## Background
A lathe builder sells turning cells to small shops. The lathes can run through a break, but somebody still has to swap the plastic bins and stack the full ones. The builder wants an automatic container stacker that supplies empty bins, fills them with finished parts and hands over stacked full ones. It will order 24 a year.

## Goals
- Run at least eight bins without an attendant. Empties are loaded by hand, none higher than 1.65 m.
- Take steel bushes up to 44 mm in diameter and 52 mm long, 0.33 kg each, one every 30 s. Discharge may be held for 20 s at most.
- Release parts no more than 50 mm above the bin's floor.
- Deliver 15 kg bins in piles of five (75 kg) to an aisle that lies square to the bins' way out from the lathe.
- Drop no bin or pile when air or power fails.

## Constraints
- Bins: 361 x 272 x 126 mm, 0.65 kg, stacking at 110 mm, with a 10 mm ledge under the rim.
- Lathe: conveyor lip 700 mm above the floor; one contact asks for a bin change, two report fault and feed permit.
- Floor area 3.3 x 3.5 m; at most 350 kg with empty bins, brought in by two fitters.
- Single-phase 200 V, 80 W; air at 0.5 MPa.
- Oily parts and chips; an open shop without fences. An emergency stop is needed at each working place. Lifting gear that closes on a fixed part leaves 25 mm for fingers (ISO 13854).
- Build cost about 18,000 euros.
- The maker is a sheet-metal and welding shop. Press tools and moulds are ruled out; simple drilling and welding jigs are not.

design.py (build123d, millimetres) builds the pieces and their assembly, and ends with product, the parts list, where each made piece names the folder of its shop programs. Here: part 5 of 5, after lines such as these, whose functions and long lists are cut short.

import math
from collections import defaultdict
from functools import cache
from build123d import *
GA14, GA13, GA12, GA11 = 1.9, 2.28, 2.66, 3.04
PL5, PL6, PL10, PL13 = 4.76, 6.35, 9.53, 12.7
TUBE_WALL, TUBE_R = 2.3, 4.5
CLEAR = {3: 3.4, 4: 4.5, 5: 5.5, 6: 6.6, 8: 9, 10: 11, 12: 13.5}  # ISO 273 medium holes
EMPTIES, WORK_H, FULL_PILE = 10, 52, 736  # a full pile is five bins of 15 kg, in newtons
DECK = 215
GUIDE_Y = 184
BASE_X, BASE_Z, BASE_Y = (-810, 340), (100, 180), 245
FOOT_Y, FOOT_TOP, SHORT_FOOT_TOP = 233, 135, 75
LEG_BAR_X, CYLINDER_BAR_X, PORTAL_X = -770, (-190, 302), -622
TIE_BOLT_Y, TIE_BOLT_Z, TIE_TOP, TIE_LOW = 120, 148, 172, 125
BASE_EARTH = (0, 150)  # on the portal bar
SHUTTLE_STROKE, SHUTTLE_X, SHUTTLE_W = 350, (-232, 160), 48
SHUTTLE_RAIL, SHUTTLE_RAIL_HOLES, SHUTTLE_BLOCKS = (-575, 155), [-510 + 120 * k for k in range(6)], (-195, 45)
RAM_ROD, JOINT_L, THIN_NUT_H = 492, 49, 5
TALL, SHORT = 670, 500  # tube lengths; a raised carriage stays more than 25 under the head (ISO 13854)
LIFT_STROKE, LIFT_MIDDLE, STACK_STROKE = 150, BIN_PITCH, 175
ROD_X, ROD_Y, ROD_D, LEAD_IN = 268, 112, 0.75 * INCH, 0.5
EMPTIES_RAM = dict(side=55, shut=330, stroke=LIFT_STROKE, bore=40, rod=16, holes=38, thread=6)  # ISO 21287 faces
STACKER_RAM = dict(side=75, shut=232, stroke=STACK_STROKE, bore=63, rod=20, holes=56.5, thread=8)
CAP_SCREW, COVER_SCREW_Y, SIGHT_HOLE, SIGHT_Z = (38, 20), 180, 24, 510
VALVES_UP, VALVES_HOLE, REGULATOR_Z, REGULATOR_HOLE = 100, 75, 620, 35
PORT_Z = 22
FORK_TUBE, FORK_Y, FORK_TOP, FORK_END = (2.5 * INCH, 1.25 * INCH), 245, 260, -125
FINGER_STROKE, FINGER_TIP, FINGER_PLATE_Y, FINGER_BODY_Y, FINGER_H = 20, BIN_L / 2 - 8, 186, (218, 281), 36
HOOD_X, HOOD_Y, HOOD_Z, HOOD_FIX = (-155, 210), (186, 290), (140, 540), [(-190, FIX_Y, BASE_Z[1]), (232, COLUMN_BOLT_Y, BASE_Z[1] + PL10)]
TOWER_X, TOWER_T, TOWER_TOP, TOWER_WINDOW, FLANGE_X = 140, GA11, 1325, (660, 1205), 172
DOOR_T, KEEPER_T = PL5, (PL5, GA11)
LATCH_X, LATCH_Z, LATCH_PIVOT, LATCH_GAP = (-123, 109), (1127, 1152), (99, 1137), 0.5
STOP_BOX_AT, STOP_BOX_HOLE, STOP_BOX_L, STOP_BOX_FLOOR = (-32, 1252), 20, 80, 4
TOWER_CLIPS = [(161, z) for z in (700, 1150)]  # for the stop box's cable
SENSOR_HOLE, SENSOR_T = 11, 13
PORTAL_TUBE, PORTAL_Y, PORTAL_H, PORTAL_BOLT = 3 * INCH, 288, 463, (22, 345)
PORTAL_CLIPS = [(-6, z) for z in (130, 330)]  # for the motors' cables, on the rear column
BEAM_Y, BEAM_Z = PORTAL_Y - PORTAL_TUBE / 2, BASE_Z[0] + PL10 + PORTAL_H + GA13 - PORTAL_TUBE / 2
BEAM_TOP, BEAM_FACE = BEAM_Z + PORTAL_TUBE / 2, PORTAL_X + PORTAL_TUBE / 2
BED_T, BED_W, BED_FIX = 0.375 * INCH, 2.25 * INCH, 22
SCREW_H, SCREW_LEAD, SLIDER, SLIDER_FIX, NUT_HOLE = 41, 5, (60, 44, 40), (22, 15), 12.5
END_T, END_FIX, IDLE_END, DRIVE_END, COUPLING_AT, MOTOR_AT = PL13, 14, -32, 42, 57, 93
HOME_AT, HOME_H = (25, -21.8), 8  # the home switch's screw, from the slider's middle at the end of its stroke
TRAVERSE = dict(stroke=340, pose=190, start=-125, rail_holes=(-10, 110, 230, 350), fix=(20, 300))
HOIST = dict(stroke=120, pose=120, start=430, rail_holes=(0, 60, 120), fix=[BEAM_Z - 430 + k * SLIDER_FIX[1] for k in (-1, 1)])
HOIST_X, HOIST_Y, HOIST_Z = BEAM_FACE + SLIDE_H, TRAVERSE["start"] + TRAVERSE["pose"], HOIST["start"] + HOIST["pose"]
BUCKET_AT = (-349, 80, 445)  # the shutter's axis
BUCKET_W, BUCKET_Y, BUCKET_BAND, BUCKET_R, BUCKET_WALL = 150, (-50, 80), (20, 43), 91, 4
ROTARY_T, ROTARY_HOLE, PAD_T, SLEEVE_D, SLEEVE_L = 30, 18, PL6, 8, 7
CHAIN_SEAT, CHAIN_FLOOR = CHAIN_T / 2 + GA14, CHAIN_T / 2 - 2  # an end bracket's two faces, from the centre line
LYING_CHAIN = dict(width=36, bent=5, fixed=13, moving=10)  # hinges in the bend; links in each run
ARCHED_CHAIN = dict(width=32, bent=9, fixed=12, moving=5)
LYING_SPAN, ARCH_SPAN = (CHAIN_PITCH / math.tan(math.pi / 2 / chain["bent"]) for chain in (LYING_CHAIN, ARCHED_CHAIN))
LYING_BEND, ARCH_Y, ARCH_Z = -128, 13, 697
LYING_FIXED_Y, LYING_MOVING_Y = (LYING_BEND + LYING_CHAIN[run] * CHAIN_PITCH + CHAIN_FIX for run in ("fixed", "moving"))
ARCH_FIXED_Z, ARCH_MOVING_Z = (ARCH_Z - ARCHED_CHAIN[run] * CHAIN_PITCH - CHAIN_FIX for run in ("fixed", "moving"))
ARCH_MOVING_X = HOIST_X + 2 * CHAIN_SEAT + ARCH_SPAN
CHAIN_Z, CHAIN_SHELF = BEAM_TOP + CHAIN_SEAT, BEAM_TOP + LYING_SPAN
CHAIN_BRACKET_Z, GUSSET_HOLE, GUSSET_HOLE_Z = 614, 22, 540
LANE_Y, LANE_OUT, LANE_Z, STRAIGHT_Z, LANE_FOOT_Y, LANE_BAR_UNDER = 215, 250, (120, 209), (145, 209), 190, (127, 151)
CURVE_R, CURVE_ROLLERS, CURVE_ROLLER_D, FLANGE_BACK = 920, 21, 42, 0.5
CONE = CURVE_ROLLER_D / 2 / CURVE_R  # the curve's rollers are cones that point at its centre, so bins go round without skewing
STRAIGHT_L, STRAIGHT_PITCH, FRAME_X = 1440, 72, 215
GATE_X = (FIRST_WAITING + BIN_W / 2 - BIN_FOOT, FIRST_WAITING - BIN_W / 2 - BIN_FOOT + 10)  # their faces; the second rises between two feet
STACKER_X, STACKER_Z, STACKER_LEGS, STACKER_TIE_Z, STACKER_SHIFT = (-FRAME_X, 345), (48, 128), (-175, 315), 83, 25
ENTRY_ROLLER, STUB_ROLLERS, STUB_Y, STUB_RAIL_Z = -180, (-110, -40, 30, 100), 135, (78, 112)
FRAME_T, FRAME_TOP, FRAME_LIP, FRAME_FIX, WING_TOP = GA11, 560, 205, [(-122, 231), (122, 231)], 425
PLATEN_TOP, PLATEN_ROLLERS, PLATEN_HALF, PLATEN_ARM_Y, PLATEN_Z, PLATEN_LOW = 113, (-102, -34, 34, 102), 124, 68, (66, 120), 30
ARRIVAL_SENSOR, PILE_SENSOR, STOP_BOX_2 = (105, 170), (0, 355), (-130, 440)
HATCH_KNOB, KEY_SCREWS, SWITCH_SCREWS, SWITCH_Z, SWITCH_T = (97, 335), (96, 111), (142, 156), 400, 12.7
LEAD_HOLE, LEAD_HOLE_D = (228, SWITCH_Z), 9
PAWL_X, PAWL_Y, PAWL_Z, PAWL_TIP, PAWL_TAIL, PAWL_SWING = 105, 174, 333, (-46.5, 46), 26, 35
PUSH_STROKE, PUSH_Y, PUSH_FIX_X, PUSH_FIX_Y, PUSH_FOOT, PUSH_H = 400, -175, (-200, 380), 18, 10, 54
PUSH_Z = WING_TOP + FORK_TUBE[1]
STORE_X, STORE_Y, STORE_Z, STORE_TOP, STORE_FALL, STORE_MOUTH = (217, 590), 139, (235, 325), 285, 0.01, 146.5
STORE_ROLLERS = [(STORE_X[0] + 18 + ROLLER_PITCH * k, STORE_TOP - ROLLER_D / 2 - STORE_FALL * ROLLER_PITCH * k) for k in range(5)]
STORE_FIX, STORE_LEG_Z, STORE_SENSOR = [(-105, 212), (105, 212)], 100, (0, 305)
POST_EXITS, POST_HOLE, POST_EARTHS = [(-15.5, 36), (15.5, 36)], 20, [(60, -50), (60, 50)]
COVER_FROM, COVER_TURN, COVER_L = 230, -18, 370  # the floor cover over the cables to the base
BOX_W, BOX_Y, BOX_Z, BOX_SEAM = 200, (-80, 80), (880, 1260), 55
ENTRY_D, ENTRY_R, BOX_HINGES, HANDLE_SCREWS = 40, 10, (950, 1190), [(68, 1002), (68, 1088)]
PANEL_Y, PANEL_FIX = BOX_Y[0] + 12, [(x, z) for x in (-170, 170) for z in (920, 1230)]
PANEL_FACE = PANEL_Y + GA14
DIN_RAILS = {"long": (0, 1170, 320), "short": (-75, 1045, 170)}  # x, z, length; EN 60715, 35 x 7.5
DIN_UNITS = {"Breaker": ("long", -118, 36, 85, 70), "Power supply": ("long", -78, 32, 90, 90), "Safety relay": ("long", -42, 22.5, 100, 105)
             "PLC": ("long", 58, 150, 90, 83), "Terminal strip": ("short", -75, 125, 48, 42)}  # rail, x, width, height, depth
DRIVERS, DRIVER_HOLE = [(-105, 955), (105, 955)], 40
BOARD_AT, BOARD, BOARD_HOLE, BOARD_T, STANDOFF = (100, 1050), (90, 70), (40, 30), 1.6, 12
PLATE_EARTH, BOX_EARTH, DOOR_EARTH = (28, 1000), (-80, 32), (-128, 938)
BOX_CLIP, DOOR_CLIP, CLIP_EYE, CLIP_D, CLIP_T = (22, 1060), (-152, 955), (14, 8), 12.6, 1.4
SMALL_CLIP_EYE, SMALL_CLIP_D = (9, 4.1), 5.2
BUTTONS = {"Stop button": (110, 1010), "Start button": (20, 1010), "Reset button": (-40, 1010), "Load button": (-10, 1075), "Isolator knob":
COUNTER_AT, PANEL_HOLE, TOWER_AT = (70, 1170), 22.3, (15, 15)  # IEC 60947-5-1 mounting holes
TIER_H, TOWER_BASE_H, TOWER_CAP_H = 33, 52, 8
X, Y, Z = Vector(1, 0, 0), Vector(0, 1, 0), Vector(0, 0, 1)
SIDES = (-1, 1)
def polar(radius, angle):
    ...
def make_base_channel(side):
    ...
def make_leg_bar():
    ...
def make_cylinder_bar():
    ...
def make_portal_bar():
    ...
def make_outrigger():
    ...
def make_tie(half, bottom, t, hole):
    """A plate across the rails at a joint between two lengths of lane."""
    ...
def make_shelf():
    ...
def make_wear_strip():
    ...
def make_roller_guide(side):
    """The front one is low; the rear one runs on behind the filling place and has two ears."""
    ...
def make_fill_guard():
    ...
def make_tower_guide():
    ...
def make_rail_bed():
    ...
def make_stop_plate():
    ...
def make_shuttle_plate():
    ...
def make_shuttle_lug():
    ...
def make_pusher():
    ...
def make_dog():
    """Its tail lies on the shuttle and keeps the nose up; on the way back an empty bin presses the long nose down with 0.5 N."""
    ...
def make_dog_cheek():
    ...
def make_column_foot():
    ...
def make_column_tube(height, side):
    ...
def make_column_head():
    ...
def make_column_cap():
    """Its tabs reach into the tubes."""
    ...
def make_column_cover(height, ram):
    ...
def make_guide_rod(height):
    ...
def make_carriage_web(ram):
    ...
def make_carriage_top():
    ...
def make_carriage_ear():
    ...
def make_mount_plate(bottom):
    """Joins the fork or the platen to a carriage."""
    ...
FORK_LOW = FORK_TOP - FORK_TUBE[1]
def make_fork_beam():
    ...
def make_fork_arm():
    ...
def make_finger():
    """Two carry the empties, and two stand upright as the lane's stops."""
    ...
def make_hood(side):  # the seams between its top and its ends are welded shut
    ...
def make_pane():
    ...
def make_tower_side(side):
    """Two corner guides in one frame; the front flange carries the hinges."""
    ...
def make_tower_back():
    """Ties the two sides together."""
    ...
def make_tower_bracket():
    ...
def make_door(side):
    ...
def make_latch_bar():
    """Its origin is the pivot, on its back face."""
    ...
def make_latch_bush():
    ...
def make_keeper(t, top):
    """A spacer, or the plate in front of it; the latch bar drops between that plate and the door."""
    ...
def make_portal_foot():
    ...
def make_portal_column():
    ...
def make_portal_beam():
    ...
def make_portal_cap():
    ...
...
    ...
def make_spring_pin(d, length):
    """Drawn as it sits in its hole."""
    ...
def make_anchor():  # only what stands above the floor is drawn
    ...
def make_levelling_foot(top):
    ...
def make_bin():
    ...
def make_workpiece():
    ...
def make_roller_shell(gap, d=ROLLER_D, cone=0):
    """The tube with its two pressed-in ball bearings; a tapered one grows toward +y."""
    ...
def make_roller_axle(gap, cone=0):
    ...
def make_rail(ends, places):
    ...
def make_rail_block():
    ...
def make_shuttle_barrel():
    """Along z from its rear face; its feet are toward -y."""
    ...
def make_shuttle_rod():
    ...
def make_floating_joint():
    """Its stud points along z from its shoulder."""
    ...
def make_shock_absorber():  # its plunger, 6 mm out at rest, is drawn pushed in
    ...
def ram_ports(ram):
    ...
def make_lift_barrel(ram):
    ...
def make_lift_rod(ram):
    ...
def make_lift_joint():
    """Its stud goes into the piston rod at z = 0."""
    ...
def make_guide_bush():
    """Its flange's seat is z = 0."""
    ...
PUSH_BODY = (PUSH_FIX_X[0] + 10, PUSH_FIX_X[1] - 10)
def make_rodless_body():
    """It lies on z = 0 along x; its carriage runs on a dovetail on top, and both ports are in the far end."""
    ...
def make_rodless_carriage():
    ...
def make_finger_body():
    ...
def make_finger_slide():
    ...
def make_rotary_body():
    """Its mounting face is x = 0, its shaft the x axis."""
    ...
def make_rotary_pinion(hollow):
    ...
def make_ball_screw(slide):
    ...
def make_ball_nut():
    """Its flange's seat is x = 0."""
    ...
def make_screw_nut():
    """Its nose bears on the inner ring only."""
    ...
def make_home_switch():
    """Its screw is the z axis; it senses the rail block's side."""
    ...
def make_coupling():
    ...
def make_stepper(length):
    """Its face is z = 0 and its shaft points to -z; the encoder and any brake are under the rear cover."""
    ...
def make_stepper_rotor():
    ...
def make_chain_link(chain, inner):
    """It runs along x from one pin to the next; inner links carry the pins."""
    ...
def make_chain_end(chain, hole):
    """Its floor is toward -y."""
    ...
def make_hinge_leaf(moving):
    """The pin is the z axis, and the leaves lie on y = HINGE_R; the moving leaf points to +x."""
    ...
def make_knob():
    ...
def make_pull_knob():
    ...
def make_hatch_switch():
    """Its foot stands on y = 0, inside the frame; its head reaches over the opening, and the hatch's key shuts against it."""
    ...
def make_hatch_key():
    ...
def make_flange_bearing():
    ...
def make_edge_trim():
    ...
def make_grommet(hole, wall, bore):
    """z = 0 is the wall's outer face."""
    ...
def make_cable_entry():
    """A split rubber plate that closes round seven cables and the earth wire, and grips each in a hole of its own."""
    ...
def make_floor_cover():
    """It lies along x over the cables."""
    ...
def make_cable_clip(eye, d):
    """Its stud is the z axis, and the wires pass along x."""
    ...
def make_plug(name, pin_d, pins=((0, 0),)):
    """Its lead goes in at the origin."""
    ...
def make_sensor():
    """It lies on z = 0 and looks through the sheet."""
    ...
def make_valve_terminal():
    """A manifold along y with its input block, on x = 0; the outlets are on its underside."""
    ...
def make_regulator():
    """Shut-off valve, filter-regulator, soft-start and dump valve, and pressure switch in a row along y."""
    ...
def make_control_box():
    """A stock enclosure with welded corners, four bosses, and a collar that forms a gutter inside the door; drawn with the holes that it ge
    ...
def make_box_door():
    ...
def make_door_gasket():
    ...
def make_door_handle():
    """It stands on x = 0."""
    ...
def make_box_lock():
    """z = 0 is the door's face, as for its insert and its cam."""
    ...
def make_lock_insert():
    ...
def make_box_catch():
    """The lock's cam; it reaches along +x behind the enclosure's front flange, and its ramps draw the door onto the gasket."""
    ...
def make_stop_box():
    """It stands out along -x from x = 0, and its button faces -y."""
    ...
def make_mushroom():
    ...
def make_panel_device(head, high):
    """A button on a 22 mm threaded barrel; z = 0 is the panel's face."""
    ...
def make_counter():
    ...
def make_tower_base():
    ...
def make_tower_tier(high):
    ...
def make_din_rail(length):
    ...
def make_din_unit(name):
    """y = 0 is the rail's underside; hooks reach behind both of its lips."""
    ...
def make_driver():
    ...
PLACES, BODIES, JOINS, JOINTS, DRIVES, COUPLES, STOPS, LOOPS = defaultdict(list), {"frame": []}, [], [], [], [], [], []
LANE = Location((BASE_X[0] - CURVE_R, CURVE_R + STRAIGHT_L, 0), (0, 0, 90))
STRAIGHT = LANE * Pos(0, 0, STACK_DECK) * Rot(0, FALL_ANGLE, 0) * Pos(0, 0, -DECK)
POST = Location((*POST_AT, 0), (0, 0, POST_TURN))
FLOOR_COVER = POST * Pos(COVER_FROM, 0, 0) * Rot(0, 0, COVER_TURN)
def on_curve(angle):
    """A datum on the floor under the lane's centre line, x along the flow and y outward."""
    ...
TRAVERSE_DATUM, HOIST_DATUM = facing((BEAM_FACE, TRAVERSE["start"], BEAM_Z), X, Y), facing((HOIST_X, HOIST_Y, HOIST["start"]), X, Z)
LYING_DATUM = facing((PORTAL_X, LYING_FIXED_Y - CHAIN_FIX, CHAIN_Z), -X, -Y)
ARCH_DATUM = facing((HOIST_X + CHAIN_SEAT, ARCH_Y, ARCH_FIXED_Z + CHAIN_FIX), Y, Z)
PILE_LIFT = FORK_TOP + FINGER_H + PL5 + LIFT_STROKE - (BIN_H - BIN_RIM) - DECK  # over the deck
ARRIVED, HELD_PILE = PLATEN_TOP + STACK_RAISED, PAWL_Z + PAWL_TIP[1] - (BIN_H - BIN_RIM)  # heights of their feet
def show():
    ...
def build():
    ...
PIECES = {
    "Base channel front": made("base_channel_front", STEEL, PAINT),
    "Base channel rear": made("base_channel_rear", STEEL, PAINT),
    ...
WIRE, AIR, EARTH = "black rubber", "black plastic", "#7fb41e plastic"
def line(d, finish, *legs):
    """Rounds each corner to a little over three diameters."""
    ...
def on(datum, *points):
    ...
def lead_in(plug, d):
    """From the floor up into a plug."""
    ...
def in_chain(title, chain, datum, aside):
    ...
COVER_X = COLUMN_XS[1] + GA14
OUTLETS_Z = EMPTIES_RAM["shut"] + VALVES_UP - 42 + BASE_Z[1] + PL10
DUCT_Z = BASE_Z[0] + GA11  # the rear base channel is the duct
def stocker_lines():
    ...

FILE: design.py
def loader_lines():
    upper, arch_in, arch_out, lines = CHAIN_Z + LYING_SPAN, HOIST_X + CHAIN_SEAT, ARCH_MOVING_X - CHAIN_SEAT, []
    ports_x = BUCKET_AT[0] + BUCKET_W / 2 + GA13 + PAD_T + ROTARY_T
    for k, finish in enumerate((AIR, AIR, WIRE)):
        n, across_arch = 5 * k, 5 * (k - 1)
        outlet = (COVER_X + 8 + 8 * k, 60) if finish is AIR else (352, 56)
        duct, riser, lane = (196 + n, DUCT_Z + 14), PORTAL_X - 44, PORTAL_X - 10 + n
        end = (ports_x + 3.5, BUCKET_AT[1] + 20 * k - 10, BUCKET_AT[2] + 48.5) if finish is AIR else (ports_x + 2, BUCKET_AT[1], BUCKET_AT[2] + 30)
        lines.append(line(4, finish,
                          ("frame", (*outlet, OUTLETS_Z), (*outlet, 540), (outlet[0], 100, 480), (outlet[0], 100, 260), (346 + n, 150, 200), (346 + n, 150, duct[1]), (346 + n, *duct), (riser - n, *duct), (riser - n, 262 + n, duct[1]),
                           (riser - n, 262 + n, CHAIN_Z), (lane, 262 + n, CHAIN_Z), (lane, LYING_FIXED_Y, CHAIN_Z)),
                          *in_chain("lying", LYING_CHAIN, LYING_DATUM, PORTAL_X - lane),
                          ("traverse", (lane, LYING_MOVING_Y, upper), (lane, 160 - n, upper), (arch_in + 2, 160 - n, upper), (arch_in + 2, 160 - n, 362 + n), (arch_in, ARCH_Y + across_arch, 362 + n), (arch_in, ARCH_Y + across_arch, ARCH_FIXED_Z)),
                          *in_chain("arched", ARCHED_CHAIN, ARCH_DATUM, across_arch),
                          ("hoist", (arch_out, ARCH_Y + across_arch, ARCH_MOVING_Z), (arch_out, ARCH_Y + across_arch, GUSSET_HOLE_Z + across_arch), (arch_out, 70 + n, GUSSET_HOLE_Z + across_arch), (arch_out, 70 + n, 700),
                           (-335, 70 + n, 700), (-262, 70 + n, 625), (*end[:2], 540), end)))
    for body, slide, datum, motor in (("frame", TRAVERSE, TRAVERSE_DATUM, 62), ("traverse", HOIST, HOIST_DATUM, 88)):
        x, plug, low = slide["stroke"] + HOME_AT[0], slide["stroke"] + MOTOR_AT + motor - 14, BED_T + HOME_H / 2
        lines.append(line(3, WIRE, (body, *on(datum, (x - 8, HOME_AT[1] - 4, low), (x - 8, -39, low), (plug - 35, -39, low), (plug, -25, low), (plug, -25, BED_T + SCREW_H - 8)))))
    return lines


STACKER_BACK, STACKER_FOOT = COVER_X + STACKER_SHIFT, STACKER_Z[1] + PL10


def stacker_lines():
    foot, spine, ram_x, lines = STACKER_FOOT, STACKER_BACK + 8, ROD_X + STACKER_SHIFT, []
    z0, leads, face = foot + STACKER_RAM["shut"] + VALVES_UP - 42, [STACKER_BACK + 34 + 6 * k for k in range(3)], LANE_OUT + ROTARY_T

    def local(d, finish, *points):
        lines.append(line(d, finish, ("frame", *on(LANE, *points))))

    def up_to(x, y, z):
        """Along the column's back, and up into the valve terminal."""
        return (x, y, z), (x, y, z0)

    for k, port in enumerate(ram_ports(STACKER_RAM)[::-1]):
        local(6, AIR, (ram_x + STACKER_RAM["side"] / 2 + 8, 0, foot + port), *up_to(spine + 9 + 8 * k, 0, foot + port))
    local(4, WIRE, (ram_x + 28.5, 40, foot + PORT_Z), (ram_x + 43, 40, foot + PORT_Z), (ram_x + 43, 40, foot + 60), (ram_x + 43, 10, foot + 85), (leads[0], 10, foot + 85), *up_to(leads[0], 38, foot + 125))
    for s in SIDES:
        x, port = s * PAWL_Y, PAWL_Z + 44
        for k in range(2):
            y, z = face + 24 + 6 * k, (340 if s > 0 else 185) + 6 * k
            local(4, AIR, (x + 20 * k - 10, face + 7, port), (x + 20 * k - 10, y, port), (x + 20 * k - 10, y, z), (spine + 8 * k, y, z), *up_to(spine + 8 * k, 40 + 8 * s, z))
        z = 260 if s > 0 else 178
        local(4, WIRE, (x, face, PAWL_Z - 30), (x, face + 16, PAWL_Z - 30), (x, face + 16, z), (leads[1], face + 16, z), *up_to(leads[1], 50 + 6 * s, z))
    for k, (finish, aside, high) in enumerate(((AIR, -7, 28), (AIR, 7, 28), (WIRE, 19, 34))):
        x, y, z, end = -PUSH_Y + aside, PUSH_BODY[1] + 55 + 6 * k, PUSH_Z + high, (spine + 8 * k, 60) if finish is AIR else (leads[0], 50)
        local(4, finish, (x, PUSH_BODY[1] + (8 if finish is AIR else 0), z), (x, y, z), (end[0], y, z), (end[0], y, 385 + 6 * k), *up_to(*end, 385 + 6 * k))
    y, z = LANE_OUT + SENSOR_T / 2, ARRIVAL_SENSOR[1]
    local(4, WIRE, (ARRIVAL_SENSOR[0] + 16, y, z), (leads[2], y, z), *up_to(leads[2], 62, z))
    bar, z = PAWL_Y + PAWL_TAIL, PILE_SENSOR[1]
    x = bar + PL6 + SENSOR_T / 2
    local(4, WIRE, (x, 16, z), (x, 40, z), (x, 40, 440), (x, 180, 440), (228, 200, 440), (228, 230, 440), (leads[2], 230, 440), (leads[2], 230, 400), *up_to(leads[2], 44, 400))
    x = SENSOR_T / 2 - bar
    local(4, WIRE, (x, 16, z), (x, 40, z), (x, 40, z + 30), (-222, 40, z + 30), (-222, 268, z + 30), (-222, 268, 150), (leads[2], 268, 150), *up_to(leads[2], 56, 150))
    y, z = STORE_X[1] + PL6 + SENSOR_T / 2, STORE_SENSOR[1]
    local(4, WIRE, (16, y, z), (152, y, z), (152, y, 225), (152, 330, 225), (leads[0], 330, 225), *up_to(leads[0], 62, 225))
    for k, x in enumerate(GATE_X):
        back = x + PL5 + FINGER_H
        ports = ((AIR, (back - FINGER_H - 8, 0, GATE_TOP - FORK_Y - 11), (back - FINGER_H - 24, 0)), (WIRE, (back - FINGER_H + 6, 41.5, GATE_TOP - FORK_Y), (back - FINGER_H + 6, 58)))
        for n, (finish, start, out) in enumerate(ports):
            start, corner = on(LANE.inverse() * STRAIGHT, start, (*out, start[2]))
            y, end = 94 + 12 * k + 6 * n, (spine + 8 * k, 20) if finish is AIR else (leads[1], 38 + 12 * k)
            local(4, finish, start, corner, (corner.X, corner.Y, 14), (corner.X, y, 14), (end[0], y, 14), *up_to(*end, 14))
    (y, z), (box_y, box_z) = LEAD_HOLE, STOP_BOX_2
    local(4, WIRE, (SWITCH_SCREWS[1] + 6, -y, z), (spine + 45, -y, z), (spine + 45, box_y, z), (spine + 45, box_y, foot + box_z - 30))

    def from_base(d, y, aside):
        """Through the rear base channel, and on the floor under the lane."""
        z, x = DUCT_Z + d / 2, -948 + y
        return [(374, y, z), (x, y, z), (x, y + 122, z), (x, y + 122, d / 2), (-900, y + 137, d / 2), *[on(on_curve(a), (0, aside, d / 2))[0] for a in (25, 50, 75)], *on(LANE, (-STRAIGHT_L, aside, d / 2))]

    x = COVER_X + 22
    lines.append(line(8, AIR, ("frame", (x, -58, OUTLETS_Z), (x, -58, 300), (374, 60, 220), (374, 60, DUCT_Z + 4), *from_base(8, 208, -110),
                               *on(LANE, (spine + 14, -110, 4), (spine + 14, -110, 300), (spine + 14, -58, 380), (spine + 14, -58, z0)))))
    lines.append(line(6, WIRE, ("frame", (358, 67, OUTLETS_Z + 35), (358, 100, OUTLETS_Z + 35), (396, 130, OUTLETS_Z + 35), (396, 130, DUCT_Z + 3), (396, 217, DUCT_Z + 3), *from_base(6, 217, -120)[1:],
                                *on(LANE, (200, -120, 3), (300, 135, 3), (leads[1], 135, 3), (leads[1], 135, z0 + 65), (leads[1], 67, z0 + 65)))))
    return lines


TERMINAL_Y = PANEL_FACE + 16


def terminal(name, along, top):
    """A point on a rail unit's upper or lower row of terminals."""
    size, x, _, high, _ = DIN_UNITS[name]
    return Vector(x + along, TERMINAL_Y, DIN_RAILS[size][1] + high / 2 * (1 if top else -1))


def field_cables():
    """From the control box down the post, and under the floor cover to the base."""
    def entry(k):
        return polar(ENTRY_R, 360 * k / 7) if k < 7 else (0, 0)

    def down(k, start, over):
        (x, y), (side, z, _) = entry(k), Vector(POST_EXITS[k > 3]) + Vector(polar(4.6, 90 * k))
        return on(POST, start, *over, (x, y, 915 + 4 * k), (x, y, 140), (-4, side, 110), (-4, side, z), (60, side, z))

    def covered(k, d):
        y = 8 * (k - 3)
        return [*on(POST, (135, y, 36), (190, y, d / 2)), *on(FLOOR_COVER, (-10, y, d / 2), (COVER_L + 25, y, d / 2))]

    def strip(k, along):
        p = terminal("Terminal strip", along, False)
        return down(k, p, [p - Z * 18, (p.X, 0, p.Z - 35 - 3 * k), (*entry(k), 960)])

    def driver(k, n):
        p = Vector(DRIVERS[n][0] - 18 * SIDES[n], PANEL_FACE + 18, DRIVERS[n][1] + 32)
        return down(k, p, [p + Y * 25, (*entry(k), p.Z - 10)])

    def duct(y):
        return [(-720 + y - 196, 330, 3), (-720 + y - 196, 280, DUCT_Z + 3), (-720 + y - 196, y, DUCT_Z + 3)]

    def clipped(aside):
        """Up the rear portal column, through its clips."""
        x, y = PORTAL_X + PORTAL_CLIPS[0][0] + CLIP_EYE[0] + aside, PORTAL_Y + PORTAL_TUBE / 2 + CLIP_EYE[1]
        return [(x, 410, 3), (x, 410, 130), (x, y, 190), (x, y, 475 if aside > 0 else CHAIN_Z)]

    board = Vector(BOARD_AT[0], PANEL_Y + STANDOFF + 6, BOARD_AT[1] - BOARD[1] / 2 + 3)
    motor_y, motor_x, upper = TRAVERSE["start"] + TRAVERSE["stroke"] + MOTOR_AT + 48, BEAM_FACE + BED_T + SCREW_H, CHAIN_Z + LYING_SPAN
    hoist_plug, lane = (HOIST_X + BED_T + SCREW_H, HOIST_Y + 29, HOIST["start"] + HOIST["stroke"] + MOTOR_AT + 74), PORTAL_X + 8
    box, side = (-TOWER_X - TOWER_T - 20, STOP_BOX_AT[0] + 28, STOP_BOX_AT[1]), HOOD_X[0] - 8
    clip = (-TOWER_X - TOWER_T - SMALL_CLIP_EYE[1], TOWER_CLIPS[0][0] + SMALL_CLIP_EYE[0])
    far_box, lug = (STACKER_BACK + 25, STOP_BOX_2[0] - 10), PL10 + 2.5
    (x0, y0), (x1, y1), base_lug = *POST_EARTHS, Vector(PORTAL_X + BASE_EARTH[0] - 5.8, BASE_EARTH[1], BASE_Z[0] + 2.5)
    return [line(7, WIRE, ("frame", *strip(0, -54), *covered(0, 7), (-740, 400, 3.5), (-600, 480, 3.5), *lead_in("Mains plug", 7))),
            line(6, WIRE, ("frame", *down(1, board, [board - Z * 25, (board.X - 40, 0, board.Z - 35), (*entry(1), 960)]), *covered(1, 6), *duct(200), (348, 200, DUCT_Z + 3), (348, 100, DUCT_Z + 3), (384, 100, 183), (452, 100, 211), (490, 160, 3), *lead_in("Host plug", 6))),
            line(6, WIRE, ("frame", *strip(2, -30), *covered(2, 6), *duct(193), (358, 193, DUCT_Z + 3), (358, 115, DUCT_Z + 3), (358, 115, OUTLETS_Z + 65), (358, 67, OUTLETS_Z + 65))),
            line(6, WIRE, ("frame", *strip(3, -15), *on(POST, (130, -20, 31), (175, -70, 3), (175, -190, 3)), *[on(on_curve(a), (0, -140, 3))[0] for a in (50, 75)],
                           *on(LANE, (-STRAIGHT_L, -140, 3), (*far_box, 3), (*far_box, STACKER_FOOT + STOP_BOX_2[1] - 30)))),
            line(5, WIRE, ("frame", *strip(4, 10), *covered(3, 5), (-720, 400, 2.5), (side - 80, 400, 2.5), (side - 80, 270, 2.5), (side - 80, 270, 215), (side, 230, 260), (side, 230, 560), (*clip, 630), (*clip, box[2]), (box[0], 30, box[2]), box)),
            line(6, WIRE, ("frame", *driver(5, 0), *covered(4, 6), *clipped(3), (motor_x, motor_y, 475), (motor_x, motor_y, BEAM_Z - 29))),
            line(6, WIRE, ("frame", *driver(6, 1), *covered(5, 6), *clipped(-3), (lane, 300, CHAIN_Z), (lane, LYING_FIXED_Y, CHAIN_Z)),
                 *in_chain("lying", LYING_CHAIN, LYING_DATUM, PORTAL_X - lane),
                 ("traverse", (lane, LYING_MOVING_Y, upper), (lane, 142, upper), (hoist_plug[0], 142, upper), (hoist_plug[0], 142, hoist_plug[2]), hoist_plug)),
            line(4, EARTH, ("frame", *strip(7, -42), *on(POST, (x1 + 50, y1 - 22, lug + 20), (x1 + 50, y1, lug), (x1 + 5.8, y1, lug)))),
            line(4, EARTH, ("frame", *on(POST, (x0 + 5.8, y0, lug), (x0 + 30, y0, lug), (135, -20, lug + 4)), *covered(6, 4)[1:], (-700, 380, 2), (-700, base_lug.Y, 2), (-700, base_lug.Y, base_lug.Z), base_lug))]


def box_wires():
    lines = []

    def wire(d, *points, door=(), finish=WIRE):
        lines.append(line(d, finish, ("frame", *on(POST, *points)), ("box door", *on(POST, *door))))

    def jumper(a, b, z):
        wire(3, a, (a.X, a.Y, z), (b.X, b.Y, z), b)

    strip, back, inside = "Terminal strip", BOX_Y[1] - 34, BOX_Y[1] - GA14
    jumper(terminal("Breaker", 0, False), terminal("Power supply", -8, False), 1112)
    jumper(terminal("Power supply", -8, True), terminal("Safety relay", 0, True), 1232)
    jumper(terminal("Power supply", 8, True), terminal("PLC", -60, True), 1238)
    jumper(terminal("Power supply", 8, False), terminal(strip, -20, True), 1090)
    jumper(terminal("Safety relay", 0, False), terminal(strip, 8, True), 1100)
    jumper(terminal("PLC", -60, False), terminal(strip, 50, True), 1095)
    jumper(terminal("PLC", 10, False), Vector(BOARD_AT[0], PANEL_Y + STANDOFF + 6, BOARD_AT[1] + BOARD[1] / 2 - 3), 1105)
    for n, (x, z) in enumerate(DRIVERS):
        plug = Vector(x, PANEL_FACE + 12, z + 36)
        jumper(terminal(strip, 30 + 25 * n, False), plug, plug.Z + 13 + 4 * n)
        pulse, plug = terminal("PLC", -40 + 20 * n, False), plug + Vector(20 * SIDES[n], 6, -4)
        wire(3, pulse, pulse - Z * 15, (pulse.X, -5 + 6 * n, pulse.Z - 15), (plug.X, -5 + 6 * n, plug.Z), plug)
    earth, lug = terminal(strip, 58, True), Vector(PLATE_EARTH[0], PANEL_FACE + 2, PLATE_EARTH[1] + 6)
    wire(3, earth, earth + Z * 14, (lug.X, earth.Y, earth.Z + 14), lug + Z * 25, lug, finish=EARTH)
    earth, lug = terminal(strip, -5, True), Vector(BOX_EARTH[0], BOX_EARTH[1] - 5.8, BOX_Z[0] + GA14 + 1.4)
    wire(3, earth, earth + Z * 14, (lug.X, lug.Y, earth.Z + 14), lug, finish=EARTH)
    lamp, outputs = Vector(*TOWER_AT, BOX_Z[1] - 16), terminal("PLC", 0, True)
    wire(3, lamp, lamp - Z * 14, (*list(outputs)[:2], lamp.Z - 14), outputs)
    looms = [(terminal(strip, -54, True), "Isolator knob", 5), (terminal("Breaker", 0, True), "Isolator knob", -5), (terminal("Safety relay", 6, False), "Stop button", 0),
             (terminal("Safety relay", -6, False), "Reset button", 0), (terminal("PLC", 30, False), "Start button", 0), (terminal("PLC", 50, False), "Counter", 0)]

    def loom(d, start, high, offset, low, *onward, finish=WIRE):
        """Through the clip on the box, in a slack bow past the hinges, and through the clip on the door."""
        (x, y), (door_x, door_y) = (list(Vector(*p) + Vector(*offset))[:2] for p in ((GA14 - BOX_W + CLIP_EYE[1], BOX_CLIP[0] + CLIP_EYE[0]), (DOOR_CLIP[0] - CLIP_EYE[0], inside - CLIP_EYE[1])))
        wire(d, start, (start.X, start.Y, high), (start.X, y, high), (x, y, high), (x, y, BOX_CLIP[1] - 18), (x + 20, y + 10, 1008), finish=finish,
             door=[(door_x, door_y, DOOR_CLIP[1] + 20), (door_x, door_y, low), *onward])

    for k, (start, name, up) in enumerate(looms):
        (x, z), depth, low = *((COUNTER_AT, back + 14) if name == "Counter" else (BUTTONS[name], back)), 922 - 4.5 * k
        loom(4, start, start.Z + (16 if k < 2 else -14), polar(4.2, 60 * k), low, (x, 66, low), (x, 20, low + 15), (x, 20, z + up), (x, depth, z + up))
    (x0, z0), (x1, z1) = BUTTONS["Start button"], BUTTONS["Load button"]
    wire(3, door=[(x0, back, z0 + 6), (x0, 28, z0 + 6), (x1, 28, z1), (x1, back, z1)])
    earth = terminal(strip, -36, True)
    loom(3, earth, earth.Z + 24, (0, 0), DOOR_EARTH[1], (DOOR_EARTH[0] - 5.8, inside - 2, DOOR_EARTH[1]), finish=EARTH)
    return lines


# Electrics
# 200 V 1 ph, 0.4 A: mains lead, covered ways of the terminal strip, isolator, 3 A breaker, power supply. The box opens only with its key.
# Earth: a wire each from the strip to the studs on mounting plate, box and door and to the post's plate, and from there to the base.
#   Toothed washers under the tie bolts carry it on to the curve, the straight and the stacker.
# 24 V 2.5 A from the power supply, always on: PLC (0.33 A), safety relay, counter, signal tower, sensors, host board (0.04 A).
# 24 V through the safety relay (6 A contacts) and the strip's fuse: two stepper drivers (1 A a phase each), the valves, the dump valve.
#   Each of the three stop buttons (control box, magazine, stacker) and the hatch's coded switch opens both channels of the relay; the
#   stacker's two share one safety cable. The reset button closes it again, and the air comes back through the soft-start valve.
#   Without power the hoist's brake and the lifts' check valves hold, the fingers and the lane's stops spring out, and the pile's
#   weight keeps the pawls on their stop bars.
# Driver 1: traverse motor, encoder and home switch, one hybrid cable. Driver 2: hoist motor, encoder, brake and home switch, one hybrid
#   cable through the lying chain. Each takes pulses from the PLC, and gives it home, in-position and alarm.
# Valve terminal 1, on the bus cable: shuttle, lift (two valves), fingers, shutter (through both chains), dump valve; inputs for their
#   reed switches, the pressure switch, and the sensors for the filling place, the empties, the chute and a full lane. The PLC passes
#   the chute's pulses on to the counter.
# Valve terminal 2, next on the bus: stack lift, pawls, pile pusher, the two stops; inputs for their reed switches and for the sensors
#   that see the arrived bin, the held pile, a pile at the first stop, and a full store.
# Start and load buttons: one cable to the PLC. Host board, on the host lead: change request in, fault and feed permit out, each through a relay.
# Air, 0.5 MPa: supply hose, service unit, terminal 1, terminal 2.
CABLES = [*stocker_lines(), *loader_lines(), *stacker_lines(), *field_cables(), *box_wires()]

if __name__ == "__main__":
    ORDER = build()

    def copies(name, piece):
        return [place * piece for place in PLACES[name]]

    assembly = Compound(children=[
        *copies("Base channel front", make_base_channel(-1)),  # Base channel front
        *copies("Base channel rear", make_base_channel(1)),  # Base channel rear
        *copies("Leg bar", make_leg_bar()),  # Leg bar
        *copies("Cylinder bar", make_cylinder_bar()),  # Cylinder bar
        *copies("Portal bar", make_portal_bar()),  # Portal bar
        *copies("Outrigger", make_outrigger()),  # Outrigger
        *copies("Base end plate", make_tie(BASE_Y, BASE_Z[0], PL6, CLEAR[8])),  # Base end plate
        *copies("Deck shelf", make_shelf()),  # Deck shelf
        *copies("Rail bed", make_rail_bed()),  # Rail bed
        *copies("Stop plate", make_stop_plate()),  # Stop plate
        *copies("Wear strip", make_wear_strip()),  # Wear strip
        *copies("Roller guide front", make_roller_guide(-1)),  # Roller guide front
        *copies("Roller guide rear", make_roller_guide(1)),  # Roller guide rear
        *copies("Fill guard", make_fill_guard()),  # Fill guard
        *copies("Tower guide", make_tower_guide()),  # Tower guide
        *copies("Shuttle plate", make_shuttle_plate()),  # Shuttle plate
        *copies("Shuttle lug", make_shuttle_lug()),  # Shuttle lug
        *copies("Pusher", make_pusher()),  # Pusher
        *copies("Dog cheek", make_dog_cheek()),  # Dog cheek
        *copies("Discharge dog", make_dog()),  # Discharge dog
        *copies("Column foot", make_column_foot()),  # Column foot
        *copies("Tall tube front", make_column_tube(TALL, -1)),  # Tall tube front
        *copies("Tall tube rear", make_column_tube(TALL, 1)),  # Tall tube rear
        *copies("Tall cover", make_column_cover(TALL, EMPTIES_RAM)),  # Tall cover
        *copies("Tall guide rod", make_guide_rod(TALL)),  # Tall guide rod
        *copies("Tall carriage web", make_carriage_web(EMPTIES_RAM)),  # Tall carriage web
        *copies("Short tube front", make_column_tube(SHORT, -1)),  # Short tube front
        *copies("Short tube rear", make_column_tube(SHORT, 1)),  # Short tube rear
        *copies("Short cover", make_column_cover(SHORT, STACKER_RAM)),  # Short cover
        *copies("Short guide rod", make_guide_rod(SHORT)),  # Short guide rod
        *copies("Short carriage web", make_carriage_web(STACKER_RAM)),  # Short carriage web
        *copies("Column head", make_column_head()),  # Column head
        *copies("Column cap", make_column_cap()),  # Column cap
        *copies("Carriage top", make_carriage_top()),  # Carriage top
        *copies("Carriage ear", make_carriage_ear()),  # Carriage ear
        *copies("Fork plate", make_mount_plate(FORK_LOW + 12 - BASE_Z[1] - PL10)),  # Fork plate
        *copies("Fork beam", make_fork_beam()),  # Fork beam
        *copies("Fork arm", make_fork_arm()),  # Fork arm
        *copies("Finger", make_finger()),  # Finger
        *copies("Hood front", make_hood(-1)),  # Hood front
        *copies("Hood rear", make_hood(1)),  # Hood rear
        *copies("Window pane", make_pane()),  # Window pane
        *copies("Tower side left", make_tower_side(-1)),  # Tower side left
        *copies("Door left", make_door(-1)),  # Door left
        *copies("Tower side right", make_tower_side(1)),  # Tower side right
        *copies("Door right", make_door(1)),  # Door right
        *copies("Tower back", make_tower_back()),  # Tower back
        *copies("Tower bracket", make_tower_bracket()),  # Tower bracket
        *copies("Latch bar", make_latch_bar()),  # Latch bar
        *copies("Latch bush", make_latch_bush()),  # Latch bush
        *copies("Keeper spacer", make_keeper(KEEPER_T[0], LATCH_Z[0])),  # Keeper spacer
        *copies("Keeper", make_keeper(KEEPER_T[1], LATCH_Z[0] + 14)),  # Keeper
        *copies("Portal foot", make_portal_foot()),  # Portal foot
        *copies("Portal column", make_portal_column()),  # Portal column
        *copies("Portal beam", make_portal_beam()),  # Portal beam
        *copies("Portal cap", make_portal_cap()),  # Portal cap
        *copies("Traverse bed", make_slide_bed(TRAVERSE)),  # Traverse bed
        *copies("Hoist bed", make_slide_bed(HOIST)),  # Hoist bed
        *copies("Slider", make_slider()),  # Slider
        *copies("Bearing block", make_bearing_block()),  # Bearing block
        *copies("Bearing retainer", make_bearing_retainer()),  # Bearing retainer
        *copies("Motor block", make_motor_block()),  # Motor block
        *copies("Chain tray", make_chain_tray()),  # Chain tray
        *copies("Chain bracket", make_chain_bracket()),  # Chain bracket
        *copies("Loader arm", make_loader_arm()),  # Loader arm
        *copies("Arm gusset", make_arm_gusset()),  # Arm gusset
        *copies("Chain tab", make_chain_tab()),  # Chain tab
        *copies("Bucket hanger", make_bucket_hanger()),  # Bucket hanger
        *copies("Actuator pad", make_actuator_pad()),  # Actuator pad
        *copies("Bucket", make_bucket()),  # Bucket
        *copies("Shutter", make_shutter()),  # Shutter
        *copies("Bucket pad", make_bucket_pad()),  # Bucket pad
        *copies("Shutter sleeve", make_shutter_sleeve()),  # Shutter sleeve
        *copies("Chute", make_chute()),  # Chute
        *copies("Chute stay", make_chute_stay()),  # Chute stay
        *copies("Curtain frame", make_curtain_frame()),  # Curtain frame
        *copies("Curtain", make_curtain()),  # Curtain
        *copies("Curve web inner", make_curve_web(-1)),  # Curve web inner
        *copies("Curve top flange inner", make_curve_flange(-1, True)),  # Curve top flange inner
        *copies("Curve bottom flange inner", make_curve_flange(-1, False)),  # Curve bottom flange inner
        *copies("Lane rail inner", make_lane_rail(-1)),  # Lane rail inner
        *copies("Side tube inner", make_side_tube(-1)),  # Side tube inner
        *copies("Pawl frame inner", make_pawl_frame(-1)),  # Pawl frame inner
        *copies("Curve web outer", make_curve_web(1)),  # Curve web outer
        *copies("Curve top flange outer", make_curve_flange(1, True)),  # Curve top flange outer
        *copies("Curve bottom flange outer", make_curve_flange(1, False)),  # Curve bottom flange outer
        *copies("Lane rail outer", make_lane_rail(1)),  # Lane rail outer
        *copies("Side tube outer", make_side_tube(1)),  # Side tube outer
        *copies("Pawl frame outer", make_pawl_frame(1)),  # Pawl frame outer
        *copies("Tapped tie", make_tie(LANE_Y, TIE_LOW, PL10, 8)),  # Tapped tie
        *copies("Plain tie", make_tie(LANE_Y, TIE_LOW, PL6, CLEAR[8])),  # Plain tie

        *copies("Tube bracket", make_tube_bracket()),  # Tube bracket
        *copies("Lane leg bar", make_lane_leg_bar()),  # Lane leg bar
        *copies("Stop tie", make_stop_tie()),  # Stop tie
        *copies("Stacker rail inner", make_stacker_rail(-1)),  # Stacker rail inner
        *copies("Stacker rail outer", make_stacker_rail(1)),  # Stacker rail outer
        *copies("Stub rail inner", make_stub_rail(-1)),  # Stub rail inner
        *copies("Stub rail outer", make_stub_rail(1)),  # Stub rail outer
        *copies("Pile guide", make_pile_guide()),  # Pile guide
        *copies("Centring strip", make_centring_strip()),  # Centring strip
        *copies("Stop bar", make_stop_bar()),  # Stop bar
        *copies("Pawl shaft", make_pawl_shaft()),  # Pawl shaft
        *copies("Pawl", make_pawl()),  # Pawl
        *copies("Platen plate", make_mount_plate(PLATEN_LOW - STACKER_Z[1] - PL10)),  # Platen plate
        *copies("Platen arm", make_platen_arm()),  # Platen arm
        *copies("Platen", make_platen()),  # Platen
        *copies("Hatch", make_hatch()),  # Hatch
        *copies("Pusher beam", make_pusher_beam()),  # Pusher beam
        *copies("Paddle", make_paddle()),  # Paddle
        *copies("Store rail front", make_store_rail(1)),  # Store rail front
        *copies("Store rail rear", make_store_rail(-1)),  # Store rail rear
        *copies("Store tie", make_store_tie()),  # Store tie
        *copies("Store end", make_store_end()),  # Store end
        *copies("Post plate", make_post_plate()),  # Post plate
        *copies("Post", make_post()),  # Post
        *copies("Post gusset", make_post_gusset()),  # Post gusset
        *copies("Cradle", make_cradle()),  # Cradle
        *copies("Mounting plate", make_mounting_plate()),  # Mounting plate
        *copies("Host board", make_host_board()),  # Host board
        *copies("Bin", make_bin()),  # Bin
        *copies("Workpiece", make_workpiece()),  # Workpiece
        *copies("Levelling foot", make_levelling_foot(FOOT_TOP)),  # Levelling foot
        *copies("Short levelling foot", make_levelling_foot(SHORT_FOOT_TOP)),  # Short levelling foot
        *copies("Deck roller", make_roller_shell(2 * GUIDE_Y)),  # Deck roller
        *copies("Deck axle", make_roller_axle(2 * GUIDE_Y)),  # Deck axle
        *copies("Lane roller", make_roller_shell(2 * LANE_Y)),  # Lane roller
        *copies("Lane axle", make_roller_axle(2 * LANE_Y)),  # Lane axle
        *copies("Brake roller", make_roller_shell(2 * LANE_Y)),  # Brake roller
        *copies("Brake axle", make_roller_axle(2 * LANE_Y)),  # Brake axle
        *copies("Curve roller", make_roller_shell(2 * LANE_Y, CURVE_ROLLER_D, CONE)),  # Curve roller
        *copies("Curve axle", make_roller_axle(2 * LANE_Y, CONE)),  # Curve axle
        *copies("Stub roller", make_roller_shell(LANE_Y - STUB_Y)),  # Stub roller
        *copies("Stub axle", make_roller_axle(LANE_Y - STUB_Y)),  # Stub axle
        *copies("Platen roller", make_roller_shell(2 * PLATEN_HALF)),  # Platen roller
        *copies("Platen axle", make_roller_axle(2 * PLATEN_HALF)),  # Platen axle
        *copies("Store roller", make_roller_shell(2 * STORE_Y)),  # Store roller
        *copies("Store axle", make_roller_axle(2 * STORE_Y)),  # Store axle
        *copies("Guide bush", make_guide_bush()),  # Guide bush
        *copies("Lift joint", make_lift_joint()),  # Lift joint
        *copies("Pile pusher cylinder", make_rodless_body()),  # Pile pusher cylinder
        *copies("Pile pusher carriage", make_rodless_carriage()),  # Pile pusher carriage
        *copies("Shuttle rail", make_rail(SHUTTLE_RAIL, SHUTTLE_RAIL_HOLES)),  # Shuttle rail
        *copies("Shuttle rail block", make_rail_block()),  # Shuttle rail block
        *copies("Traverse rail", make_rail((-30, TRAVERSE["stroke"] + 30), TRAVERSE["rail_holes"])),  # Traverse rail
        *copies("Traverse rail block", make_rail_block()),  # Traverse rail block
        *copies("Hoist rail", make_rail((-30, HOIST["stroke"] + 30), HOIST["rail_holes"])),  # Hoist rail
        *copies("Hoist rail block", make_rail_block()),  # Hoist rail block
        *copies("Shuttle cylinder", make_shuttle_barrel()),  # Shuttle cylinder
        *copies("Shuttle piston", make_shuttle_rod()),  # Shuttle piston
        *copies("Floating joint", make_floating_joint()),  # Floating joint
        *copies("Shock absorber", make_shock_absorber()),  # Shock absorber
        *copies("Empties cylinder", make_lift_barrel(EMPTIES_RAM)),  # Empties cylinder
        *copies("Empties piston", make_lift_rod(EMPTIES_RAM)),  # Empties piston
        *copies("Stacker cylinder", make_lift_barrel(STACKER_RAM)),  # Stacker cylinder
        *copies("Stacker piston", make_lift_rod(STACKER_RAM)),  # Stacker piston
        *copies("Finger cylinder", make_finger_body()),  # Finger cylinder
        *copies("Finger slide", make_finger_slide()),  # Finger slide
        *copies("Shutter actuator", make_rotary_body()),  # Shutter actuator
        *copies("Shutter pinion", make_rotary_pinion(False)),  # Shutter pinion
        *copies("Pawl actuator", make_rotary_body()),  # Pawl actuator
        *copies("Pawl pinion", make_rotary_pinion(True)),  # Pawl pinion
        *copies("Traverse ball screw", make_ball_screw(TRAVERSE)),  # Traverse ball screw
        *copies("Traverse ball nut", make_ball_nut()),  # Traverse ball nut
        *copies("Traverse motor", make_stepper(62)),  # Traverse motor
        *copies("Traverse rotor", make_stepper_rotor()),  # Traverse rotor
        *copies("Hoist ball screw", make_ball_screw(HOIST)),  # Hoist ball screw
        *copies("Hoist ball nut", make_ball_nut()),  # Hoist ball nut
        *copies("Hoist motor", make_stepper(88)),  # Hoist motor
        *copies("Hoist rotor", make_stepper_rotor()),  # Hoist rotor
        *copies("Bearing inner ring", make_ring(6, 10.2, 6)),  # Bearing inner ring
        *copies("Bearing outer ring", make_ring(10.7, 19, 6)),  # Bearing outer ring
        *copies("Screw nut", make_screw_nut()),  # Screw nut
        *copies("Home switch", make_home_switch()),  # Home switch
        *copies("Coupling", make_coupling()),  # Coupling
        *copies("Lying chain end", make_chain_end(LYING_CHAIN, CLEAR[4])),  # Lying chain end
        *copies("Lying inner link", make_chain_link(LYING_CHAIN, True)),  # Lying inner link
        *copies("Lying outer link", make_chain_link(LYING_CHAIN, False)),  # Lying outer link
        *copies("Arched chain end", make_chain_end(ARCHED_CHAIN, 4)),  # Arched chain end
        *copies("Arched inner link", make_chain_link(ARCHED_CHAIN, True)),  # Arched inner link
        *copies("Arched outer link", make_chain_link(ARCHED_CHAIN, False)),  # Arched outer link
        *copies("Hinge leaf", make_hinge_leaf(False)),  # Hinge leaf
        *copies("Hinge flap", make_hinge_leaf(True)),  # Hinge flap
        *copies("Clamp knob M6", make_knob()),  # Clamp knob M6
        *copies("Pull knob M4", make_pull_knob()),  # Pull knob M4
        *copies("Hatch switch", make_hatch_switch()),  # Hatch switch
        *copies("Hatch key", make_hatch_key()),  # Hatch key
        *copies("Flange bearing", make_flange_bearing()),  # Flange bearing
        *copies("Edge trim", make_edge_trim()),  # Edge trim
        *copies("Blanking grommet", make_grommet(SIGHT_HOLE, TUBE_WALL, 2)),  # Blanking grommet
        *copies("Grommet", make_grommet(POST_HOLE, TUBE_WALL, 17)),  # Grommet
        *copies("Gusset grommet", make_grommet(GUSSET_HOLE, GA11, 18)),  # Gusset grommet
        *copies("Lead grommet", make_grommet(LEAD_HOLE_D, FRAME_T, 5)),  # Lead grommet
        *copies("Toothed washer", make_ring(4.3, 8, 0.6)),  # Toothed washer
        *copies("Toothed washer M8", make_ring(8.4, 15, 0.8)),  # Toothed washer M8
        *copies("Spring pin 4x20", make_spring_pin(4, 20)),  # Spring pin 4x20
        *copies("Spring pin 4x24", make_spring_pin(4, 24)),  # Spring pin 4x24
        *copies("Spring pin 6x24", make_spring_pin(6, 24)),  # Spring pin 6x24
        *copies("Shoulder screw", make_shoulder_screw()),  # Shoulder screw
        *copies("Floor anchor", make_anchor()),  # Floor anchor
        *copies("Cable clip", make_cable_clip(CLIP_EYE, CLIP_D)),  # Cable clip
        *copies("Small cable clip", make_cable_clip(SMALL_CLIP_EYE, SMALL_CLIP_D)),  # Small cable clip
        *copies("Floor cover", make_floor_cover()),  # Floor cover
        *copies("Cable entry", make_cable_entry()),  # Cable entry
        *copies("Mains plug", make_plug("Mains plug", 4, [polar(9, 120 * k) for k in range(3)])),  # Mains plug
        *copies("Host plug", make_plug("Host plug", 12)),  # Host plug
        *copies("Air coupling", make_plug("Air coupling", 12)),  # Air coupling
        *copies("Photo sensor", make_sensor()),  # Photo sensor
        *copies("Valve terminal", make_valve_terminal()),  # Valve terminal
        *copies("Air service unit", make_regulator()),  # Air service unit
        *copies("Control box", make_control_box()),  # Control box
        *copies("Box door", make_box_door()),  # Box door
        *copies("Door gasket", make_door_gasket()),  # Door gasket
        *copies("Door handle", make_door_handle()),  # Door handle
        *copies("Box lock", make_box_lock()),  # Box lock
        *copies("Lock insert", make_lock_insert()),  # Lock insert
        *copies("Box catch", make_box_catch()),  # Box catch
        *copies("Stop box", make_stop_box()),  # Stop box
        *copies("Stop box button", make_mushroom()),  # Stop box button
        *copies("Stop button", make_panel_device(38, 30)),  # Stop button
        *copies("Start button", make_panel_device(24, 14)),  # Start button
        *copies("Reset button", make_panel_device(24, 14)),  # Reset button
        *copies("Load button", make_panel_device(24, 14)),  # Load button
        *copies("Isolator knob", make_panel_device(34, 28)),  # Isolator knob
        *copies("Counter", make_counter()),  # Counter
        *copies("Ring nut", make_ring(22, 29, 6)),  # Ring nut
        *copies("Signal tower base", make_tower_base()),  # Signal tower base
        *copies("Signal tower green", make_tower_tier(TIER_H)),  # Signal tower green
        *copies("Signal tower amber", make_tower_tier(TIER_H)),  # Signal tower amber
        *copies("Signal tower red", make_tower_tier(TIER_H)),  # Signal tower red
        *copies("Signal tower cap", make_tower_tier(TOWER_CAP_H)),  # Signal tower cap
        *copies("DIN rail long", make_din_rail(DIN_RAILS["long"][2])),  # DIN rail long
        *copies("DIN rail short", make_din_rail(DIN_RAILS["short"][2])),  # DIN rail short
        *copies("Breaker", make_din_unit("Breaker")),  # Breaker
        *copies("Power supply", make_din_unit("Power supply")),  # Power supply
        *copies("Safety relay", make_din_unit("Safety relay")),  # Safety relay
        *copies("PLC", make_din_unit("PLC")),  # PLC
        *copies("Terminal strip", make_din_unit("Terminal strip")),  # Terminal strip
        *copies("Stepper driver", make_driver()),  # Stepper driver
        *copies("Earth lug", make_ring(4.3, 12, 0.8)),  # Earth lug
        *copies("Standoff M3x12", make_ring(3, 4.2, 12)),  # Standoff M3x12
        *copies("Tapping screw 4.2x13", make_tapping_screw()),  # Tapping screw 4.2x13
        *copies("Clinch nut M4", make_clinch_nut(4)),  # Clinch nut M4
        *copies("Clinch nut M5", make_clinch_nut(5)),  # Clinch nut M5
        *copies("Clinch nut M6", make_clinch_nut(6)),  # Clinch nut M6
        *copies("Rivet nut M4", make_rivet_nut(4)),  # Rivet nut M4
        *copies("Rivet nut M5", make_rivet_nut(5)),  # Rivet nut M5
        *copies("Stud M4x8", make_stud(8)),  # Stud M4x8
        *copies("Stud M4x12", make_stud(12)),  # Stud M4x12
        *copies("Nut M4", make_nut(4, 7, 3.2)),  # Nut M4
        *copies("Lock nut M6", make_lock_nut(6, 10, 5.2, 7)),  # Lock nut M6
        *copies("Nut M12", make_nut(12, 18, 10.8)),  # Nut M12
        *copies("Lock nut M8", make_lock_nut(8, 13, 6.8, 9.2)),  # Lock nut M8
        *copies("Thin nut M10x1", make_nut(10, 16, 5)),  # Thin nut M10x1
        *copies("Thin nut M10x1.25", make_nut(10, 16, THIN_NUT_H)),  # Thin nut M10x1.25
        *copies("Button screw M3x6", make_button_screw(3, 6)),  # Button screw M3x6
        *copies("Button screw M4x6", make_button_screw(4, 6)),  # Button screw M4x6
        *copies("Button screw M4x8", make_button_screw(4, 8)),  # Button screw M4x8
        *copies("Button screw M4x10", make_button_screw(4, 10)),  # Button screw M4x10
        *copies("Button screw M4x12", make_button_screw(4, 12)),  # Button screw M4x12
        *copies("Button screw M5x8", make_button_screw(5, 8)),  # Button screw M5x8
        *copies("Button screw M6x10", make_button_screw(6, 10)),  # Button screw M6x10
        *copies("Button screw M6x12", make_button_screw(6, 12)),  # Button screw M6x12
        *copies("Cap screw M3x12", make_cap_screw(3, 12)),  # Cap screw M3x12
        *copies("Cap screw M3x16", make_cap_screw(3, 16)),  # Cap screw M3x16
        *copies("Cap screw M4x12", make_cap_screw(4, 12)),  # Cap screw M4x12
        *copies("Cap screw M4x16", make_cap_screw(4, 16)),  # Cap screw M4x16
        *copies("Cap screw M4x40", make_cap_screw(4, 40)),  # Cap screw M4x40
        *copies("Cap screw M5x8", make_cap_screw(5, 8)),  # Cap screw M5x8
        *copies("Cap screw M5x12", make_cap_screw(5, 12)),  # Cap screw M5x12
        *copies("Cap screw M5x16", make_cap_screw(5, 16)),  # Cap screw M5x16
        *copies("Cap screw M5x20", make_cap_screw(5, 20)),  # Cap screw M5x20
        *copies("Cap screw M5x35", make_cap_screw(5, 35)),  # Cap screw M5x35
        *copies("Cap screw M5x45", make_cap_screw(5, 45)),  # Cap screw M5x45
        *copies("Cap screw M6x12", make_cap_screw(6, 12)),  # Cap screw M6x12
        *copies("Cap screw M6x16", make_cap_screw(6, 16)),  # Cap screw M6x16
        *copies("Cap screw M6x20", make_cap_screw(6, 20)),  # Cap screw M6x20
        *copies("Cap screw M8x16", make_cap_screw(8, 16)),  # Cap screw M8x16
        *copies("Cap screw M8x20", make_cap_screw(8, 20)),  # Cap screw M8x20
        *copies("Cap screw M8x25", make_cap_screw(8, 25)),  # Cap screw M8x25
        *copies("Cap screw M10x25", make_cap_screw(10, 25)),  # Cap screw M10x25
        *copies("Countersunk screw M4x20", make_countersunk_screw(4, 20)),  # Countersunk screw M4x20
        *copies("Countersunk screw M5x20", make_countersunk_screw(5, 20)),  # Countersunk screw M5x20
    ])

    product = {
        "name": "Automatic container stocker",
        "yearly": 24,
        "pieces": PIECES,
        "bodies": BODIES,
        "joins": JOINS,
        "joints": JOINTS,
        "drives": DRIVES,
        "couples": COUPLES,
        "stops": STOPS,
        "loops": LOOPS,
        "cables": CABLES,
        "order": ORDER,
        "tools": [{"on": "Bucket-1", "at": list(BUCKET_AT), "payload_kg": 1},
                  {"on": "Fork beam-1", "at": [0, 0, DECK + PILE_LIFT], "payload_kg": 7},
                  {"on": "Platen-1", "at": list((LANE * Pos(0, 0, ARRIVED)).position), "payload_kg": 75}],
        "beside": ["Floor cover-1"],
        "show": show(),
        "carries": [{"on": [f"Pawl-{k}" for k in range(1, 5)], "newtons": FULL_PILE}, {"on": [f"Platen roller-{k}" for k in range(1, 5)], "newtons": FULL_PILE},
                    {"on": [f"Store roller-{k + 1}" for k in range(len(STORE_ROLLERS))], "newtons": FULL_PILE},
                    {"on": ["Finger-1", "Finger-2"], "newtons": 70}, {"on": ["Shutter-1"], "newtons": 10}],
        "spec": {"grams": 290000,
                 "volts": 200, "watts": 80,
                 "work": [{"drive": "shuttle", "by": "fluid", "out": "shuttle", "travel": SHUTTLE_STROKE, "newtons": 220, "rated": 402},
                          {"drive": "lift", "by": "fluid", "out": "lift", "travel": LIFT_STROKE, "newtons": 70, "rated": 628},
                          {"drive": "stack lift", "by": "fluid", "out": "stack lift", "travel": STACK_STROKE, "newtons": FULL_PILE + 220, "rated": 1559},  # with 200 N of carriage and platen, and 20 in the ball bushings
                          {"drive": "pile pusher", "by": "fluid", "out": "pile pusher", "travel": PUSH_STROKE, "newtons": 0.04 * FULL_PILE, "rated": 245}]},  # starting from rest
    }
